People who furnish living rooms and studies with open metal and wood pieces want a wall clock to match: light, airy, with the wall showing through. The product is a decorative indoor wall clock with an open round frame of level lines. Only two hours are marked: a 12 above the hands and a 6 that hangs free below the frame, like a small pendulum, and sways when touched. It needs no link to the clockwork.

The hands must stand out against a patterned wall at 5 m. Because the lines are level, any tilt shows at once. The owner hangs the clock on one screw, sets it and changes the cell without tools. The 6 comes off by hand for packing, but must stay on when the clock is bumped or lifted straight up. People dust the clock by hand and sometimes lean on its rim. It lives in dry, heated rooms.

| Subject | Target or limit |
|---|---|
| Yearly volume | 4,000 |
| Wall space, with the 6 | at most 340 mm wide, 460 mm high |
| Stand-out from the wall | at most 45 mm |
| Mass with cell | at most 0.6 kg |
| Wall seen through the round outline | at least half |
| Reach of the minute hand | at least 90 mm |
| Level when hung on one screw | within 1° |
| Sway of the 6 | at least 5° each way from rest |
| Push toward the wall on the rim | 20 N, no lasting bend |
| Dusting push on any other part of the frame or on the 6 | 5 N, no lasting bend |
| Power | one AA cell (IEC LR6), at least 12 months |
| Timekeeping | within 1 minute a month |

## Design

**What the wall and the hand ask**

Three demands pull against each other. Half of the outline must be open, yet the rim takes 20 N. The hands need a plain background, which adds area and weight. Everything hangs on one screw, so weight to one side becomes tilt.

I set the frame at 300 mm outside diameter. With the 6 below it, the clock is 415 mm high.

I size the hoop for a push at 12 o'clock as if no foot braced it there. The highest rod meets it 9 mm above centre, about 138 mm below the push. Each side carries 10 N, so the moment is 10 × 138 = 1,380 N·mm.

**An open frame that can be leaned on**

| Choice | Option | Result |
|---|---|---|
| Frame | Cut whole from 2 mm steel, rim 5 mm wide | 1,380 / 3.33 mm³ = 414 MPa; S235 yields at 235 |
| | The same in 3 mm steel | 184 MPa, but most of each 300 mm blank becomes offcut |
| | **Welded wire, 5 mm hoop** | 1,380 / 12.3 mm³ = 112 MPa |
| Hanging | Hoop laid over a screw | Screw must stand over 19 mm out, in plain sight |
| | Hanger on the movement | Only the nut's friction keeps the frame from turning on the round bush |
| | **Keyhole in the frame's own steel** | The frame cannot turn on its hanger |
| Backing of the panel | Solid 2 mm sheet | Adds 120 g; clock reaches 640 g |
| | **Forked sheet with two arms** | 520 g, balanced |
| The 6 | Pendulum driven by the movement | Its rod must pass behind the whole lower frame; the brief asks for no drive |
| | **Free pendant on a hook** | Sways at a touch, lifts off |

The lines are ten level rods of 3.5 mm wire. Four short ones run from the panel to the right side of the hoop at 15 mm pitch. Six long ones cross the lower half at 16.6 mm. The longest is 269.3 mm. With 5 N at its middle and free ends it sees 5 × 269.3 / 4 / 4.21 mm³ = 80 MPa. An upright behind the six ties their middles together.

**A background for the hands**

A wood-faced panel, 196 × 80 mm, runs from the hoop on the left to a round nose 51 mm right of the hand axis. Its place left of centre is a choice of looks. It also hides the movement and three of the four feet.

**One steel sheet that carries everything**

Behind the panel lies one 2 mm steel support. It includes the 12, holds the panel and movement, and joins the hoop to the short rods. It stops 1 mm inside the panel's edge, except at the hoop and the 12.

Left solid, it would carry 120 g more, centred 84 mm left of the hands. That moves the clock's centre of mass by 120 × 84 / 640 = 16 mm. With that centre roughly 70 mm below the screw, about 1.2 mm already makes 1° of tilt. So I cut the left part away to two arms, each 7 mm wide.

A hanger and three feet are bent back 17.4 mm from the sheet. They hold the movement 1.5 mm clear of the wall. The hanger's blank comes out of the window that the movement's bush needs anyway. Its lip turns up behind the base bar of the 12, out of sight. The keyhole has an 8 mm mouth for the 6.6 mm screw head and a 4 mm slot for the 3.5 mm shank.

The feet stay behind the panel, so the rim overhangs them. With these feet alone, a 20 N push at 12 o'clock, 101 mm above the hanger's lip, would make the lip pry on the screw head about 6 mm below its edge. The pull of 20 × 101 / 6 = 337 N could work the plug loose and drop the clock. So a top foot, 14.4 mm of the rods' wire, stands between the hoop and the wall at 12 o'clock.

The hardest pull then comes from a push near half past two, 106 mm outside the line through the top foot and the upper right-hand one. The screw holds 32 mm inside that line, so the pull is 20 × 106 / 32 = 66 N. Whether the nylon plug holds that must still be worked out for each kind of wall; plasterboard may need a cavity plug instead.

**Movement and hands**

A bought quartz movement suits one AA cell and the rate asked. Its case is 56.4 mm square and 15.9 mm deep, with an M8 × 0.75 bush 11.1 mm long. The bush stands 6.1 mm beyond the panel's face, enough for a 0.5 mm washer and a 2 mm nut. The hour hand reaches 74 mm and the minute hand 103 mm, with 2.2 mm between them. There is no second hand. A thumb wheel at the back sets the time, and the cell lifts out of an open bay by hand.

**A 6 that sways but stays on**

The hook is a U, 7 mm wide inside, over the 5 mm hoop. Its back leg reaches 6.9 mm below the middle of the wire. Lifted straight up, the hook meets the lowest rod after 6.1 mm, so the leg is still caught, though it then ends less than 1 mm below the wire's middle. It comes off when swung far back, an estimated 27°, with the clock in the hand. On the wall, the 6 touches after 6.7°, so a bump can't swing it back that far. Whether one can throw it off toward the room has yet to be tried.

**Pieces and how they are made**

| Piece | Material | Process and what it asks |
|---|---|---|
| Hoop, 1 | Mild steel S235 wire, 5 mm | Rolled, butt welded; one radius |
| Long rods, 6; short rods, 4; upright, 1; top foot, 1 | S235 wire, 3.5 mm | Straightened and sheared square; one stock size |
| Support with 12, 1 | S235 sheet, 2 mm | Laser cut, bent; 2 mm inside radius, reliefs beside each tongue |
| Panel, 1 | MDF, wood faced, 3 mm | Drilled, routed, lacquered; through cuts only |
| Numeral 6, 1; hook, 1 | S235 sheet, 2 mm | Laser cut; hook folded over a round former |
| Stem, 1 | S235 wire, 3.5 mm | Sheared |

At 4,000 a year, laser cutting and a welding jig need no press tools. Hoop, long rods and support share one front plane, so they lie face down in a flat jig and are welded from behind. The frame is powder coated grey after welding. The pendant is welded, then plated with nickel and brass and lacquered.

Bought: movement, hands, rubber washer, dial washer, dial nut, cap nut, cell, and a 3.5 × 32 screw with a 5 × 25 nylon plug.

**Order of assembly**

1. Weld the long rods into the hoop, then the upright across their backs and the top foot to the back of the hoop.
2. Weld in the support, then the short rods on its back. Dress and coat.
3. Glue on the panel.
4. Put the rubber washer on the bush, insert the movement from behind, and fit dial washer and nut.
5. Press on the hour hand; fit the minute hand and cap nut.
6. Weld and plate the pendant.
7. Fit the cell, hook on the 6 while it points backward, and hang the clock.

**Check against the brief**

| Target | Verdict |
|---|---|
| 4,000 a year | Not shown yet: 4,000 / 250 working days = 16 a day; the welding jig's time per frame is to be worked out |
| 340 × 460 mm | Met: 300 × 415 mm |
| Stand-out 45 mm | Met: 40 mm to the cap nut |
| 0.6 kg | Met: 0.52 kg |
| Half open | Met: about 280 of 707 cm² is covered, 60% open |
| Minute hand 90 mm | Met: 103 mm |
| Hands stand out at 5 m | Missed: the panel backs the whole minute hand only within about 20° of 9 o'clock; elsewhere its tip leaves the panel. Before release, the slim gold hands must give way to broader dark ones with a light edge; their width is to be tried at 5 m, and their weight checked against what the movement can turn |
| Level within 1° | To be tested; estimate 0.3° |
| Sway 5° | Met: 6.7° toward the wall, more toward the room |
| 20 N on the rim | To be tested; estimate 185 MPa at the arms' ends for a push at 6 o'clock, against 235. A push at 12 o'clock goes through the top foot into the wall; pushes to either side of it are still to be tested |
| 5 N elsewhere | To be tested; 80 MPa in the longest rod, 143 MPa in the neck of the 6 |
| One AA cell, 12 months | Cell fits; life to be tested |
| 1 minute a month | To be tested |

The hands must still change before release: the model has the slim gold ones.

Weak spots I accept:

- The neck of the 6 is only 3.5 × 2 mm. If someone holds the stem fast, about 8 N at the foot of the 6 starts to bend it: 235 × 2.33 / 66.5. Hanging free, it swings away instead.
- The clock must come off the wall for a new cell.

design.py (build123d, millimetres) builds the pieces and their assembly, and ends with product, the parts list, where each made piece names the folder of its shop programs. Its other words: bodies: what moves as one, the first standing still; joins: how the copies of a body hold; joints: a tree, each at 0 in the pose drawn; holds_by: the pair that keeps a setting, or hand, or load; lifts_off: kept on by its weight, or free to be pulled out; flexible: thin and springy; couples: gears, screws, belts and cables; order: each copy with the way it comes from, and how far; show: about six seconds of the product at work; stands: false if it is held, hung or bolted down; mounted: what a wall, door or bench holds; slack: loose by nature, but captive; yearly: how many are made in a year; spec: the ratings, loads, sizes and flows of such a product; turn: leaves its place by turning.

FILE: design.py
"""Wire-frame wall clock with a wood panel, a quartz movement and a hanging 6.

Sizes are in the dial's frame: origin at the ring's centre, X right, Y up, Z toward the room.
"""
from math import pi, sqrt

from build123d import *


# Frame
RING_OD, RING_WIRE, WIRE = 300, 5, 3.5
RING_R = (RING_OD - RING_WIRE) / 2
INNER_R = RING_OD / 2 - RING_WIRE
LONG_TOP, LONG_PITCH = -52, 16.6
SHORT_TOP, SHORT_PITCH = 9, 15
LONG_LEVELS = [LONG_TOP - i * LONG_PITCH for i in range(6)]
SHORT_LEVELS = [SHORT_TOP - i * SHORT_PITCH for i in range(4)]
LONG_Z = (RING_WIRE - WIRE) / 2  # ring, long rods and support lie face down on the jig
SHORT_LENGTH = 112
UPRIGHT_LENGTH = 90.5
SET_DOWN = 0.04
SHEET = 2  # support, numerals and hook, thick enough for a knock
SHEET_CORNER = 0.75

# Panel and its support
PANEL_H, PANEL_NOSE, NOSE_R, SHOULDER_R = 80, 51, 48, 12
PANEL_T, PANEL_HOLE = 3, 9.5
PANEL_BACK = RING_WIRE / 2
PANEL_FACE = PANEL_BACK + PANEL_T
SUPPORT_BACK = PANEL_BACK - SHEET
SET_BACK = 1  # the steel ends inside the panel's edge
ARM_W, FORK_X, FORK_CORNER = 7, -24, 8  # two light arms, so that the clock hangs level
FORK_Y = PANEL_H / 2 - SET_BACK - ARM_W

# A keyhole hanger and three feet are bent back from the support; each leaves its root along its own +Y
BEND_R, BEND_K, RELIEF_W, RELIEF_DEPTH = 2, 0.38, 2, 1
FOOT_W, HANGER_W, HANGER_LIP, LUG_CORNER = 8, 24, 7.5, 2
FEET = [Location((-125, FORK_Y), 180), Location((18, -34), 180), Location((35, 24), -90)]
HANGER_Y = 39  # where the flat of the plate ends and that of the lip begins
HANGER = Location((0, HANGER_Y + RELIEF_DEPTH), 180)
WINDOW_H = 52  # the hanger is cut from it; bush and rubber washer pass through, and the case seats round it
KEYHOLE_W, KEYHOLE_SLOT, KEYHOLE_TOP, KEYHOLE_DEPTH = 8, 4, 5, 7  # its mouth runs round the bend

# Numeral 12, from the panel's top edge above the hands' axis; curves are runs of tangent arcs (start, heading, further points)
BAR_X, BAR_LENGTH, BAR_H, BAR_CORNER = 5.5, 66, 7, 3
NECK_W = 49  # joins the bar to the support
ONE = [(-19.5, 1), (-10, 1), (-10, 65.5), (-38.5, 42.5), (-32.5, 35.5), (-19.5, 46.5)]
ONE_RADII = [0, 0, 4, 3, 3, 0]
TWO_OUTER = [(-4.5, 40), 90, (17, 61.5), (33.5, 56), (40, 42), (35, 28.5), (24, 17.5), (10, BAR_H - 1)]
TWO_INNER = [(4.5, 40), 88, (18, 53), (30, 41.5), (24.5, 29.5), (9, 18), (-3.5, BAR_H - 1)]
TWO_TIP = (0, 37.5)

# Pendant; the 6 is drawn about the centre of its eye
EYE_D, SIX_TOP, SIX_FOOT, STEM_X, STEM_LENGTH = 26, 46, 20.5, 2, 44.5
NECK_R = 2  # the dressed weld at the foot of the stem is cut as part of the 6
SIX_OUTER = [(22, 25.5), 95, (1.5, 44), (-20.5, 29), (-24, 11), (-19.5, -8.5), (0, -SIX_FOOT), (22, 1), (1.5, 21.5), (-15, 13)]
SIX_INNER = [(-15, 13), 87, (-11.5, 28), (1, 35.5), (12.5, 29), (14, 26)]
SIX_TIP = (18, 24)
HOOK_W, HOOK_CORNER = 6, 1.2
HOOK_R, HOOK_LEG = 3.5, 6  # the back leg is too long to lift out under the lowest rod
COATS = 0.1  # powder and plating between ring and hook
HOOK_Y = -INNER_R + COATS - HOOK_R
STEM_Z = HOOK_R + SHEET / 2
STEM_FOOT = -HOOK_LEG - STEM_LENGTH
EYE_Y = STEM_FOOT - SIX_TOP
HANG = 3.3  # degrees toward the wall, which bring the pendant's centre of mass under the ring's wire
AXIS_HEIGHT = SIX_FOOT - EYE_Y - HOOK_Y

# Bought spade hands: half outlines from tail to tip; a run without a start goes on from the last
HAND_T = 0.5
HAND_CORNER, TIP_R = 0.4, 0.6
MINUTE_REACH, HOUR_REACH = 103, 74
MINUTE_ANGLE, HOUR_ANGLE = 16, 165
HUB = [(-7, 1), (-3.7, 2.6)]
MINUTE_RUNS = [[(-26.7, 0), 90, (-20.2, 2.4), (-15, 3.3)],
               [None, -60, (-11, 1), *HUB, (1.1, 4.4), (22, 1.2), (45.3, 4.1)],
               [None, -70, (50.3, 3.3), (57.7, 5.1), (77, 0.8), (MINUTE_REACH - TIP_R, TIP_R), (MINUTE_REACH, 0)]]
HOUR_RUNS = [[(-25.5, 0), 90, (-19, 2.4), (-13.8, 3.3)],
             [None, -60, (-9.8, 1), *HUB, (1.9, 4.1), (16, 1.2), (26.3, 3.2)],
             [None, -70, (30, 3.3), (37.7, 5.9), (53, 0.9), (HOUR_REACH - TIP_R, TIP_R), (HOUR_REACH, 0)]]
COLLAR_H, HOUR_BORE = 1.2, 4.98  # a closed collar, pushed onto the hour tube
MINUTE_PLAY = 0.1

# Bought quartz movement: M8 x 0.75 bush, Euro I-shaft (5 mm hour seat, 4 x 2.8 mm minute seat), IEC LR6 bay
CASE, CASE_DEPTH, CASE_CORNER, CASE_WALL = 56.4, 15.9, 2, 1.2
BUSH_D, BUSH_PITCH, BUSH_LENGTH = 8, 0.75, 11.1
HOUR_D, MINUTE_D, MINUTE_FLATS, MINUTE_PITCH = 5, 4, 2.8, 0.5
TUBE_D, HOUR_STEP, HOUR_LENGTH, SHOULDER_LENGTH, SHAFT_LENGTH, SHAFT_PLAY = 5.6, 12.2, 15, 16.1, 20.6, 0.1
RUBBER_D, RUBBER_T = 20, 2.5  # backs the panel under the dial nut
CASE_FRONT = SUPPORT_BACK
CELL_D, CELL_LENGTH, PIP_D, CELL_Z, BAY_Y, BAY_W, FINGER_W = 14.3, 50.3, 5.1, -8.6, -19.4, 14.8, 20
CELL_Y = BAY_Y - (BAY_W - CELL_D) / 2
BAY_LENGTH = CASE - 2 * CASE_WALL
CONTACT_T, CONTACT_W, LEAF_LENGTH, LEAF_ROOT = 0.4, 6, 19, 4
FREE_GAP = 48.2  # between the contacts of the empty bay: LR6 cells, 49.2 to 50.5 long, bend the leaf by 1 to 2.3
FITTED_GAP = CELL_LENGTH - 0.3
CELL_PLUS = BAY_LENGTH / 2 - CONTACT_T
MODULE, PINION, REDUCTION_WHEEL, REDUCTION_PINION, HOUR_WHEEL = 0.4, 15, 45, 12, 48  # 3:1, then 4:1
GEAR_W, HOUR_LEVEL, MINUTE_LEVEL, POST_D = 1.8, -3.2, -5.2, 1.5
GEAR_CENTRES = MODULE * (PINION + REDUCTION_WHEEL) / 2
REDUCTION_AT = Vector(-GEAR_CENTRES, 0)
SETTER_AT = REDUCTION_AT + Vector(GEAR_CENTRES, 0).rotate(Axis.Z, 120)
SETTER_D, SETTER_T, SETTER_STEM, SETTER_SUNK, THUMB_W = 13, 3, 3, 0.5, 19
WASHER_D, WASHER_T, NUT_AF, NUT_T = 14, 0.5, 10, 2  # thicknesses
CAP_D, CAP_RIM, CAP_DOME, CAP_H, CAP_THREAD = 7.5, 2, 5.5, 6, 4.8  # heights
HOUR_Z = CASE_FRONT + HOUR_STEP + COLLAR_H
MINUTE_Z = CASE_FRONT + SHOULDER_LENGTH
WALL_Z = CASE_FRONT - CASE_DEPTH - 1.5  # the movement hangs clear of the wall
STAND_OFF = SUPPORT_BACK - WALL_Z
TOP_FOOT_LENGTH = -RING_WIRE / 2 - WALL_Z - 0.05  # from the wall to the ring's back, less a gap for the weld
BEND_LENGTH = pi / 2 * (BEND_R + BEND_K * SHEET)
FOOT_FLAT = RELIEF_DEPTH + BEND_LENGTH + STAND_OFF - BEND_R
HANGER_FLAT = FOOT_FLAT - SHEET - BEND_R + BEND_LENGTH + HANGER_LIP
SCREW_D, SCREW_LENGTH, SCREW_PROUD, PLUG_D, PLUG_LENGTH = 3.5, 32, SHEET + 0.5, 5, 25
SCREW_Y, SCREW_LIFT = HANGER_Y + KEYHOLE_TOP - SCREW_D / 2, 7

ON = (Align.CENTER, Align.CENTER, Align.MIN)
UNDER = (Align.CENTER, Align.CENTER, Align.MAX)
OUTWARD = (Align.CENTER, Align.MIN)


def arcs(start, heading, *points):
    """A run of tangent arcs that leaves start at heading and passes through the points."""
    tangent = Vector(1, 0).rotate(Axis.Z, heading)
    for point in points:
        tangent = TangentArc(start, point, tangent=tangent) % 1
        start = point


def sharp_corners(sketch):
    """The vertices at which an outline turns by more than 20 degrees."""
    ends = [(edge @ u, edge % u) for edge in sketch.edges() for u in (0, 1)]

    def is_sharp(vertex):
        a, b = [tangent for point, tangent in ends if (point - Vector(vertex)).length < 1e-4]
        return 20 < a.get_angle(b) < 160

    return sketch.vertices().filter_by(is_sharp)


def rod_end(level):
    """How far from the middle a rod's square end meets the ring."""
    return sqrt(INNER_R**2 - (abs(level) + WIRE / 2) ** 2)  # the weld bead that fills the corner is left out


def long_length(number):
    """The length of a long rod, counted from the top."""
    return round(2 * rod_end(LONG_LEVELS[number - 1]), 1)


def make_ring():
    with BuildPart() as ring:
        Torus(RING_R, RING_WIRE / 2)
    return ring.part


def make_rod(length):
    """Wire along X from the origin."""
    with BuildPart() as rod:
        with BuildSketch(Plane.YZ):
            Circle(WIRE / 2)
        extrude(amount=length)
    return rod.part


def make_long_rod(number):
    return make_rod(long_length(number))


def make_short_rod():
    return make_rod(SHORT_LENGTH)


def make_upright():
    return make_rod(UPRIGHT_LENGTH)


def make_top_foot():  # keeps a push at 12 o'clock from prying on the screw
    return make_rod(TOP_FOOT_LENGTH)


def make_stem():
    return make_rod(STEM_LENGTH)


def panel_outline(inset=0):
    """Follows the ring on the left, and ends in a round nose on the right."""
    with BuildSketch() as outline:
        Circle(INNER_R)
        with Locations((PANEL_NOSE - NOSE_R, 0)):
            Rectangle(RING_OD, PANEL_H, align=(Align.MAX, Align.CENTER), mode=Mode.INTERSECT)
            Circle(NOSE_R - inset)
        Rectangle(RING_OD, PANEL_H - 2 * inset, mode=Mode.INTERSECT)
        fillet(sharp_corners(outline).sort_by(Axis.X)[-2:], SHOULDER_R - inset)
    return outline.sketch


def make_panel():
    with BuildPart() as panel:
        extrude(panel_outline(), PANEL_T)
        Hole(PANEL_HOLE / 2)
    return panel.part


def numeral_12():
    with BuildSketch() as outline:
        with Locations((BAR_X, BAR_H / 2)):
            RectangleRounded(BAR_LENGTH, BAR_H, BAR_CORNER)
        with BuildLine():
            FilletPolyline(*ONE, radius=ONE_RADII, close=True)
        make_face()
        with BuildLine():
            arcs(*TWO_OUTER)
            arcs(*TWO_INNER)
            ThreePointArc(TWO_OUTER[0], TWO_TIP, TWO_INNER[0])
            Line(TWO_OUTER[-1], TWO_INNER[-1])
        make_face()
        fillet(sharp_corners(outline), SHEET_CORNER)
    return outline.sketch


def support_outline():
    """What stays flat: the forked plate and the 12, relieved round the hanger and the feet."""
    numeral = numeral_12()
    with BuildSketch() as outline:
        add(panel_outline(SET_BACK))
        with Locations((0, PANEL_H / 2)):
            add(numeral)
            Rectangle(NECK_W, BAR_H)
        with Locations((FORK_X, 0)):
            RectangleRounded(RING_R, 2 * FORK_Y, FORK_CORNER, align=(Align.MAX, Align.CENTER), mode=Mode.SUBTRACT)
        with Locations(*FEET):
            RectangleRounded(FOOT_W + 2 * RELIEF_W, FOOT_FLAT, SHEET_CORNER, align=OUTWARD, mode=Mode.SUBTRACT)
        with Locations(HANGER):
            RectangleRounded(HANGER_W + 2 * RELIEF_W, WINDOW_H, SHEET_CORNER, align=OUTWARD, mode=Mode.SUBTRACT)
    return outline.sketch


def keyhole():  # from the foot of the hanger's lip: the mouth, a lead-in and the slot
    with BuildSketch() as hole:
        Rectangle(KEYHOLE_W, BEND_LENGTH + KEYHOLE_DEPTH - SHEET - BEND_R, align=(Align.CENTER, Align.MAX))
        Trapezoid(KEYHOLE_W, KEYHOLE_SLOT / 2, 45, align=OUTWARD)
        SlotOverall(2 * KEYHOLE_TOP, KEYHOLE_SLOT, rotation=90)
    return hole.sketch


def lug(width, lip=0):  # a tongue bent back to the wall, where its lip turns up
    out = RELIEF_DEPTH + BEND_R + SHEET / 2
    ends = [(out, SHEET / 2 - STAND_OFF), (RELIEF_DEPTH - lip, SHEET / 2 - STAND_OFF)] if lip else [(out, -STAND_OFF)]
    with BuildPart() as tongue:
        with BuildLine(Plane.YZ):
            FilletPolyline((0, SHEET / 2), (out, SHEET / 2), *ends, radius=BEND_R + SHEET / 2)
        with BuildSketch(Plane.XZ):
            Rectangle(width, SHEET, align=OUTWARD)
        sweep()
        tip = tongue.faces().sort_by(Axis.Y if lip else Axis.Z)[0]
        fillet(tip.edges().sort_by(SortBy.LENGTH)[:2], LUG_CORNER)
    return tongue.part


def make_support():
    outline, foot, hanger, hole = support_outline(), lug(FOOT_W), lug(HANGER_W, HANGER_LIP), keyhole()
    with BuildPart() as support:
        extrude(outline, SHEET, dir=(0, 0, 1))
        with Locations(*FEET):
            add(foot)
        with Locations(HANGER):
            add(hanger)
        extrude(Pos(0, HANGER_Y, -STAND_OFF) * hole, KEYHOLE_DEPTH, dir=(0, 0, 1), mode=Mode.SUBTRACT)
    return support.part


def make_numeral_6():
    with BuildPart() as numeral:
        with BuildSketch() as outline:
            with BuildLine():
                arcs(*SIX_OUTER)
                arcs(*SIX_INNER)
                ThreePointArc(SIX_INNER[-1], SIX_TIP, SIX_OUTER[0])
            make_face()
            fillet(sharp_corners(outline), SHEET_CORNER)
            with Locations((STEM_X, SIX_TOP)):
                Rectangle(WIRE, 2 * NECK_R, align=(Align.CENTER, Align.MAX))
            fillet(sharp_corners(outline).sort_by(Axis.Y)[:2], NECK_R)
            Circle(EYE_D / 2, mode=Mode.SUBTRACT)
        extrude(amount=SHEET)
    return numeral.part


def make_hook():
    """A strip folded over the ring, about X; the stem is welded to the end of its +Z leg."""
    with BuildPart() as hook:
        with BuildLine(Plane.YZ):
            front = Line((-HOOK_LEG, STEM_Z), (0, STEM_Z))
            bow = JernArc(front @ 1, front % 1, STEM_Z, -180)
            Line(bow @ 1, (-HOOK_LEG, -STEM_Z))
        with BuildSketch(Plane.XZ.offset(HOOK_LEG)):
            with Locations((0, STEM_Z)):
                Rectangle(HOOK_W, SHEET)
        sweep()
        fillet(hook.edges().filter_by(Axis.Z).group_by(Axis.Y)[0], HOOK_CORNER)
    return hook.part


def hand_outline(runs):
    with BuildSketch() as outline:
        with BuildLine():
            end = None
            for start, heading, *points in runs:
                arcs(start or end, heading, *points)
                end = points[-1]
            mirror(about=Plane.XZ)
        make_face()
        fillet(sharp_corners(outline), HAND_CORNER)
    return outline.sketch


def make_hour_hand():
    with BuildPart() as hand:
        extrude(hand_outline(HOUR_RUNS), HAND_T, dir=(0, 0, 1))
        Cylinder(HOUR_BORE / 2 + HAND_T, COLLAR_H, align=UNDER)
        Hole(HOUR_BORE / 2)
    return hand.part


def i_shaft(play):
    """The minute shaft's section: round, with two flats."""
    with BuildSketch() as section:
        Circle((MINUTE_D + play) / 2)
        Rectangle(2 * MINUTE_D, MINUTE_FLATS + play, mode=Mode.INTERSECT)
    return section.sketch


def make_minute_hand():
    with BuildPart() as hand:
        extrude(hand_outline(MINUTE_RUNS), HAND_T, dir=(0, 0, 1))
        extrude(i_shaft(MINUTE_PLAY), HAND_T, mode=Mode.SUBTRACT)
    return hand.part


def make_movement_case():  # its circuit, motor and train to the minute shaft are shut inside
    back = Plane.XY.offset(-CASE_DEPTH)
    with BuildPart() as case:
        with BuildSketch():
            RectangleRounded(CASE, CASE, CASE_CORNER)
        extrude(amount=-CASE_DEPTH)
        Cylinder(BUSH_D / 2, BUSH_LENGTH, align=ON)
        with BuildSketch(Plane.XY.offset(-CASE_WALL)):
            for at, teeth in ((Vector(), HOUR_WHEEL), (REDUCTION_AT, REDUCTION_WHEEL), (SETTER_AT, PINION)):
                with Locations(at):
                    Circle(MODULE * (teeth + 4) / 2)
            with Locations(REDUCTION_AT):
                Circle(POST_D / 2, mode=Mode.SUBTRACT)
        extrude(amount=MINUTE_LEVEL - SHAFT_PLAY + CASE_WALL, mode=Mode.SUBTRACT)
        with Locations((0, 0, BUSH_LENGTH)):
            Hole((TUBE_D + SHAFT_PLAY) / 2, BUSH_LENGTH + CASE_WALL)
        with BuildSketch(Plane.YZ):
            with Locations((BAY_Y, CELL_Z)):
                Circle(BAY_W / 2)
                Rectangle(BAY_W, CASE_DEPTH, align=(Align.CENTER, Align.MAX))
        extrude(amount=BAY_LENGTH / 2, both=True, mode=Mode.SUBTRACT)
        with BuildSketch(Plane.XZ.offset(-BAY_Y)):  # a finger lifts the cell out here
            with Locations((0, -CASE_DEPTH)):
                Circle(FINGER_W / 2)
        extrude(amount=BAY_W, mode=Mode.SUBTRACT)
        with Locations((-BAY_LENGTH / 2, CELL_Y, CELL_Z)):  # the leaf's room, and the slot that grips its root
            Box(BAY_LENGTH - FREE_GAP, LEAF_LENGTH, CONTACT_W + 0.4, align=(Align.MIN, Align.MIN, Align.CENTER), mode=Mode.SUBTRACT)
            Box(CONTACT_T, LEAF_LENGTH + LEAF_ROOT, CONTACT_W, align=(Align.MIN, Align.MIN, Align.CENTER), mode=Mode.SUBTRACT)
        with BuildSketch(back):  # open to the side, for a thumb on the setting wheel's rim
            SlotCenterPoint(SETTER_AT - Vector(THUMB_W, 0), SETTER_AT, THUMB_W)
        extrude(amount=SETTER_SUNK + SETTER_T + SHAFT_PLAY, mode=Mode.SUBTRACT)
        with Locations(back * Pos(SETTER_AT)):
            Cylinder((SETTER_STEM + SHAFT_PLAY) / 2, CASE_DEPTH + MINUTE_LEVEL, align=ON, mode=Mode.SUBTRACT)
    return case.part


def gear(teeth, level, turn=0):  # straight flanks
    flank = [(-1.5, 0.65), (0, 0.7), (0.9, 0.25)]
    with BuildPart() as wheel:
        with BuildSketch(Plane.XY.offset(level)):
            Circle(MODULE * (teeth / 2 - 1.25))
            with PolarLocations(MODULE * teeth / 2, teeth, turn):
                Polygon(*[(MODULE * x, -MODULE * y) for x, y in flank], *[(MODULE * x, MODULE * y) for x, y in flank[::-1]], align=None)
        extrude(amount=GEAR_W)
    return wheel.part


def make_hour_tube():
    with BuildPart() as tube:
        add(gear(HOUR_WHEEL, HOUR_LEVEL, 180 / HOUR_WHEEL))
        with Locations((0, 0, HOUR_LEVEL)):
            Cylinder(TUBE_D / 2, HOUR_STEP - HOUR_LEVEL, align=ON)
        Cylinder(HOUR_D / 2, HOUR_LENGTH, align=ON)
        chamfer(tube.edges().sort_by(Axis.Z)[-1], 0.3)
        Hole((MINUTE_D + SHAFT_PLAY) / 2)
    return tube.part


def make_minute_shaft():
    with BuildPart() as shaft:
        add(gear(PINION, MINUTE_LEVEL, -MINUTE_ANGLE))
        with Locations((0, 0, MINUTE_LEVEL)):
            Cylinder(MINUTE_D / 2, SHOULDER_LENGTH - MINUTE_LEVEL, align=ON)
        extrude(i_shaft(0), SHAFT_LENGTH)
    return shaft.part


def make_reduction_wheel():
    with BuildPart() as wheel:
        add([gear(REDUCTION_WHEEL, MINUTE_LEVEL), gear(REDUCTION_PINION, HOUR_LEVEL)])
        with Locations((0, 0, MINUTE_LEVEL)):
            Cylinder(POST_D, 2 * GEAR_W, align=ON)
        Hole((POST_D + SHAFT_PLAY) / 2)
    return wheel.part


def make_setting_wheel():
    with BuildPart() as wheel:
        add(gear(PINION, MINUTE_LEVEL))
        with Locations((0, 0, SETTER_SUNK - CASE_DEPTH)):
            Cylinder(SETTER_STEM / 2, CASE_DEPTH + MINUTE_LEVEL, align=ON)
            Cylinder(SETTER_D / 2, SETTER_T, align=ON)
            with PolarLocations(SETTER_D / 2, 20):
                Cylinder(0.5, SETTER_T, align=ON, mode=Mode.SUBTRACT)
    return wheel.part


def make_plus_contact():  # the cell's pip clicks in behind its rib
    with BuildPart() as contact:
        Box(CONTACT_T, CONTACT_W, 2 * CONTACT_W, align=(Align.MIN, Align.CENTER, Align.CENTER))
        with Locations((0, 0, -PIP_D / 2 - CONTACT_T - 0.1)):
            Cylinder(CONTACT_T, CONTACT_W, rotation=(90, 0, 0))
    return contact.part


def make_minus_contact(gap=FITTED_GAP):  # a leaf, bent back by the cell; without one it springs out to FREE_GAP
    root = CONTACT_T / 2
    reach = BAY_LENGTH - CONTACT_T - gap - root
    with BuildPart() as contact:
        with BuildSketch():
            with BuildLine():
                FilletPolyline((root, LEAF_LENGTH + LEAF_ROOT - root), (root, LEAF_LENGTH - 0.5), (reach, 0.5), (reach, -1.5), radius=1)
                offset(amount=CONTACT_T / 2)
            make_face()
        extrude(amount=CONTACT_W / 2, both=True)
    return contact.part


def make_washer(outside, bore, thickness):
    with BuildPart() as washer:
        Cylinder(outside / 2, thickness, align=ON)
        Hole(bore / 2)
    return washer.part


def make_dial_nut():
    with BuildPart() as nut:
        with BuildSketch():
            RegularPolygon(NUT_AF / 2, 6, major_radius=False)
        extrude(amount=NUT_T)
        Hole(BUSH_D / 2)
    return nut.part

def make_cap_nut():
    with BuildPart() as nut:
        Cylinder(CAP_DOME / 2, CAP_H, align=ON)
        fillet(nut.edges().sort_by(Axis.Z)[-1], CAP_DOME / 3)
        with BuildSketch():
            Circle(CAP_D / 2)
            with PolarLocations(CAP_D / 2, 24):
                Circle(0.25, mode=Mode.SUBTRACT)
        extrude(amount=CAP_RIM)
        Cylinder(MINUTE_D / 2, CAP_THREAD, align=ON, mode=Mode.SUBTRACT)
    return nut.part


def make_cell():
    with BuildPart() as cell:
        Cylinder(CELL_D / 2, CELL_LENGTH - 1.2, align=ON)
        chamfer(cell.edges().filter_by(GeomType.CIRCLE), 0.4)
        Cylinder(PIP_D / 2, CELL_LENGTH, align=ON)
    return cell.part

def make_wall_screw():
    with BuildPart() as screw:
        Cylinder(3.3, 2.9, align=ON)
        fillet(screw.edges().sort_by(Axis.Z)[-1], 1.2)
        Cylinder(SCREW_D / 2, SCREW_LENGTH, align=UNDER)
        chamfer(screw.edges().sort_by(Axis.Z)[0], 1.4)
    return screw.part


DIAL = Location((0, 0, AXIS_HEIGHT), (90, 0, 0))
MOVEMENT = DIAL * Pos(0, 0, CASE_FRONT)
PENDANT = DIAL * Pos(0, HOOK_Y) * Rot(HANG, 0, 0)
ALONG_X, UPWARD = Rot(0, 90, 0), Rot(0, 0, 90)

if __name__ == "__main__":
    long_places = [DIAL * Pos(-long_length(i + 1) / 2, y, LONG_Z) for i, y in enumerate(LONG_LEVELS)]
    short_rod = make_short_rod()
    assembly = Compound(children=[
        DIAL * make_ring(),  # Ring-1
        long_places[0] * make_long_rod(1),  # Long rod A-1
        long_places[1] * make_long_rod(2),  # Long rod B-1
        long_places[2] * make_long_rod(3),  # Long rod C-1
        long_places[3] * make_long_rod(4),  # Long rod D-1
        long_places[4] * make_long_rod(5),  # Long rod E-1
        long_places[5] * make_long_rod(6),  # Long rod F-1
        *[DIAL * Pos(rod_end(y) - SHORT_LENGTH, y, SUPPORT_BACK - WIRE / 2) * short_rod for y in SHORT_LEVELS],  # Short rod
        DIAL * Pos(0, LONG_LEVELS[-1] - WIRE / 2, LONG_Z + SET_DOWN - WIRE) * UPWARD * make_upright(),  # Upright-1
        DIAL * Pos(0, RING_R, WALL_Z) * Rot(0, -90, 0) * make_top_foot(),  # Top foot-1
        DIAL * Pos(0, 0, SUPPORT_BACK) * make_support(),  # Support plate-1
        DIAL * Pos(0, 0, PANEL_BACK) * make_panel(),  # Panel-1
        MOVEMENT * make_movement_case(),  # Movement case-1
        MOVEMENT * make_hour_tube(),  # Hour tube-1
        MOVEMENT * Rot(0, 0, MINUTE_ANGLE) * make_minute_shaft(),  # Minute shaft-1
        MOVEMENT * Pos(REDUCTION_AT) * make_reduction_wheel(),  # Reduction wheel-1
        MOVEMENT * Pos(SETTER_AT) * make_setting_wheel(),  # Setting wheel-1
        MOVEMENT * Pos(CELL_PLUS, CELL_Y, CELL_Z) * make_plus_contact(),  # Plus contact-1
        MOVEMENT * Pos(-BAY_LENGTH / 2, CELL_Y, CELL_Z) * make_minus_contact(),  # Minus contact-1
        MOVEMENT * Pos(CELL_PLUS - CELL_LENGTH, CELL_Y, CELL_Z) * ALONG_X * make_cell(),  # Cell-1
        MOVEMENT * make_washer(RUBBER_D, BUSH_D, RUBBER_T),  # Rubber washer-1
        DIAL * Pos(0, 0, PANEL_FACE) * make_washer(WASHER_D, BUSH_D + 0.2, WASHER_T),  # Dial washer-1
        DIAL * Pos(0, 0, PANEL_FACE + WASHER_T) * make_dial_nut(),  # Dial nut-1
        DIAL * Pos(0, 0, HOUR_Z) * Rot(0, 0, HOUR_ANGLE) * make_hour_hand(),  # Hour hand-1
        DIAL * Pos(0, 0, MINUTE_Z) * Rot(0, 0, MINUTE_ANGLE) * make_minute_hand(),  # Minute hand-1
        DIAL * Pos(0, 0, MINUTE_Z + HAND_T) * make_cap_nut(),  # Cap nut-1
        PENDANT * make_hook(),  # Hook-1
        PENDANT * Pos(0, STEM_FOOT, STEM_Z) * UPWARD * make_stem(),  # Stem-1
        PENDANT * Pos(-STEM_X, EYE_Y, HOOK_R) * make_numeral_6(),  # Numeral 6-1
        DIAL * Pos(0, SCREW_Y, WALL_Z + SCREW_PROUD) * make_wall_screw(),  # Wall screw-1
        DIAL * Pos(0, SCREW_Y, WALL_Z - PLUG_LENGTH) * make_washer(PLUG_D, 0.75 * SCREW_D, PLUG_LENGTH),  # Wall plug-1
    ])

GREY, GOLD = "#a2a9a1 paint", "brass"  # powder coat; lacquered brass plate over nickel
STEEL = "mild steel S235"
UNIT = "quartz clock movement 1.5 V, 56.4 x 56.4 x 15.9, I-shaft 20.6 long"
HAND = {"material": "aluminium 5052-H32", "finish": "gold"}
LONG_RODS = [f"Long rod {letter}" for letter in "ABCDEF"]
LONG = [f"{name}-1" for name in LONG_RODS]
SHORT = [f"Short rod-{i + 1}" for i in range(len(SHORT_LEVELS))]
FRONT, BACK, UP, DOWN = [0, -1, 0], [0, 1, 0], [0, 0, 1], [0, 0, -1]
CENTRE, HOOK_SEAT = [0, 0, AXIS_HEIGHT], [0, 0, AXIS_HEIGHT - RING_R]


def made(folder, material, finish):
    return {"folder": folder, "material": material, "finish": finish}


def thread(male, d, pitch, start, end):
    return [{"male": male, "d": d, "pitch": pitch, "from": [0, 0, start], "to": [0, 0, end]}]


product = {
    "name": "Wire-frame wall clock with hanging 6",
    "yearly": 4000,
    "pieces": {
        "Ring": made("ring", STEEL, GREY),  # its own ends are butt welded; drawn as one closed hoop
        **{name: made(name.lower().replace(" ", "_"), STEEL, GREY) for name in LONG_RODS},
        "Short rod": made("short_rod", STEEL, GREY),
        "Upright": made("upright", STEEL, GREY),
        "Top foot": made("top_foot", STEEL, GREY),
        "Support plate": made("support", STEEL, GREY),  # one blank with the 12, the hanger and the feet
        "Panel": made("panel", "MDF", "beech"),  # board with a wood facing on both sides, drawn as one layer
        "Hook": made("hook", STEEL, GOLD),
        "Stem": made("stem", STEEL, GOLD),
        "Numeral 6": made("numeral_6", STEEL, GOLD),
        "Movement case": {"bought": UNIT, "material": "ABS", "finish": "black plastic", "grams": 24,  # its bush is brass
                          "threads": thread(True, BUSH_D, BUSH_PITCH, 0, BUSH_LENGTH)},
        "Hour tube": {"bought": UNIT, "material": "acetal (POM)", "finish": "white plastic"},
        "Minute shaft": {"bought": UNIT, "material": "brass C360", "finish": "brass",
                         "threads": thread(True, MINUTE_D, MINUTE_PITCH, SHOULDER_LENGTH, SHAFT_LENGTH)},
        "Reduction wheel": {"bought": UNIT, "material": "acetal (POM)", "finish": "white plastic"},
        "Setting wheel": {"bought": UNIT, "material": "acetal (POM)", "finish": "black plastic"},
        "Plus contact": {"bought": UNIT, "material": "stainless spring steel 301", "finish": "nickel"},
        "Minus contact": {"bought": UNIT, "material": "stainless spring steel 301", "finish": "nickel", "flexible": True},
        "Hour hand": {"bought": "gold spade hour hand 74 mm for I-shaft movements, push-on collar 5 mm", **HAND},
        "Minute hand": {"bought": "gold spade minute hand 103 mm for I-shaft movements, slot 4 x 2.8 mm", **HAND},
        "Cell": {"bought": "CELL AA"},
        "Rubber washer": {"bought": "rubber washer 8 x 20 x 2.5", "material": "rubber", "finish": "black rubber"},  # drawn free, squeezed 20%
        "Dial washer": {"bought": "brass dial washer 8.2 x 14 x 0.5", "material": "brass C260", "finish": "brass"},
        "Dial nut": {"bought": "brass dial nut M8 x 0.75, 10 across flats", "material": "brass C360", "finish": "brass",
                     "threads": thread(False, BUSH_D, BUSH_PITCH, 0, NUT_T)},
        "Cap nut": {"bought": "knurled brass hand cap nut M4 x 0.5", "material": "brass C360", "finish": "brass",
                    "threads": thread(False, MINUTE_D, MINUTE_PITCH, 0, CAP_THREAD)},
        "Wall screw": {"bought": "TAPPING 3.5x32"},
        "Wall plug": {"bought": "nylon wall plug 5 x 25", "material": "PA6", "finish": "grey plastic"},
    },
    "bodies": {
        "frame": ["Ring-1"],
        "minute": ["Minute shaft-1", "Minute hand-1", "Cap nut-1"],
        "hour": ["Hour tube-1", "Hour hand-1"],
        "reduction": ["Reduction wheel-1"],
        "setter": ["Setting wheel-1"],
        "pendant": ["Hook-1", "Stem-1", "Numeral 6-1"],
    },
    "joins": [
        *[[rod, "Ring-1", "weld"] for rod in LONG + SHORT],  # MIG, from behind
        *[["Upright-1", rod, "weld"] for rod in LONG],  # resistance welds at the crossings
        ["Top foot-1", "Ring-1", "weld"],  # MIG, on the ring's back
        *[[rod, "Support plate-1", "weld"] for rod in SHORT],  # MIG, lapped on its back
        ["Support plate-1", "Ring-1", "weld"],  # MIG, at the end of each arm
        ["Stem-1", "Hook-1", "weld"],  # TIG
        ["Stem-1", "Numeral 6-1", "weld"],  # TIG, dressed flush
        ["Panel-1", "Support plate-1", "glue"],  # elastic adhesive
        ["Hour hand-1", "Hour tube-1", "press"],  # pushed on by hand
        ["Cell-1", "Plus contact-1", "snap"],  # put in minus end first; the leaf gives way, and presses it home with 3 to 7 N
        ["Support plate-1", "Wall screw-1", "rests"],
    ],
    "joints": [
        # The movement's own motor drives the minute shaft, and its friction clutch keeps the time as set
        {"name": "minutes", "type": "hinge", "on": "frame", "moves": "minute", "at": CENTRE, "axis": BACK,
         "holds_by": ["Minute shaft-1", "Movement case-1"]},
        {"name": "hours", "type": "hinge", "on": "frame", "moves": "hour", "at": CENTRE, "axis": BACK,
         "holds_by": ["Hour tube-1", "Movement case-1"]},
        {"name": "reducing", "type": "hinge", "on": "frame", "moves": "reduction", "at": (MOVEMENT * Pos(REDUCTION_AT)).position, "axis": BACK},
        {"name": "setting", "type": "hinge", "on": "frame", "moves": "setter", "at": (MOVEMENT * Pos(SETTER_AT)).position, "axis": BACK},
        # The hook lies on the ring by its weight, caught under the lowest rod; it lifts off once it is swung back 27 degrees,
        # which the wall prevents. It rocks on its two edges; one pivot
        {"name": "swing", "type": "ball", "on": "frame", "moves": "pendant", "at": HOOK_SEAT, "axis": DOWN,
         "slack": True, "lifts_off": True},
    ],
    "couples": [
        {"follows": "reducing", "drive": "minutes", "ratio": -PINION / REDUCTION_WHEEL, "between": ["Reduction wheel-1", "Minute shaft-1"]},
        {"follows": "hours", "drive": "reducing", "ratio": -REDUCTION_PINION / HOUR_WHEEL, "between": ["Hour tube-1", "Reduction wheel-1"]},
        {"follows": "setting", "drive": "reducing", "ratio": -REDUCTION_WHEEL / PINION, "between": ["Setting wheel-1", "Reduction wheel-1"]},
    ],
    "order": [
        {"put": ["Ring-1"]},
        {"put": LONG, "from": BACK, "travel": 20},
        {"put": ["Upright-1"], "from": BACK, "travel": 20},
        {"put": ["Top foot-1"], "from": BACK, "travel": 20},
        {"put": ["Support plate-1"], "from": BACK, "travel": 20},
        {"put": SHORT, "from": BACK, "travel": 30},  # the frame is then dressed and powder coated
        {"put": ["Panel-1"], "from": FRONT, "travel": 20},
        {"group": "movement", "steps": [
            {"put": ["Movement case-1", "Hour tube-1", "Minute shaft-1", "Reduction wheel-1", "Setting wheel-1",
                     "Plus contact-1", "Minus contact-1"]},
            {"put": ["Rubber washer-1"], "from": FRONT, "travel": 25}]},
        {"put": ["@movement"], "from": BACK, "travel": 35},
        {"put": ["Dial washer-1"], "from": FRONT, "travel": 25},
        {"put": ["Dial nut-1"], "from": FRONT, "travel": 25},
        {"put": ["Hour hand-1"], "from": FRONT, "travel": 25},
        {"put": ["Minute hand-1"], "from": FRONT, "travel": 25},
        {"put": ["Cap nut-1"], "from": FRONT, "travel": 25},
        {"put": ["Cell-1"], "from": BACK, "travel": 25},
        {"group": "pendant", "steps": [
            {"put": ["Numeral 6-1"]},
            {"put": ["Stem-1"], "from": UP, "travel": 15},
            {"put": ["Hook-1"], "from": UP, "travel": 15}]},  # the pendant is then dressed and plated
        # It is hooked on pointing backward, before the clock is hung
        {"put": ["@pendant"], "turn": {"at": HOOK_SEAT, "axis": [1, 0, 0], "angle": 90 - HANG}, "path": [[0, -4, -0.5], [0, -8, 0], [0, 0, -20]]},
        {"group": "wall fixing", "steps": [
            {"put": ["Wall plug-1"]},
            {"put": ["Wall screw-1"], "from": FRONT, "travel": 35}]},
        {"put": ["@wall fixing"], "path": [[0, 0, -SCREW_LIFT], [0, 20, 0]]},  # in use the screw stands and the clock is hung on it
    ],
    "show": [{"move": {"minutes": 90 * (i + 1), "swing.tilt": tilt}, "seconds": 0.5, "steady": True}
             for i, tilt in enumerate([7, -7, 6, -6, 5, -5, 4, -4, 3, -2, 1, 0])],
    "stands": False,
    "mounted": ["Wall plug-1", "Wall screw-1"],
    "spec": {"volts": 1.5, "run_hours": 8760, "grams": 520, "size": [RING_OD, None, 415]},
}
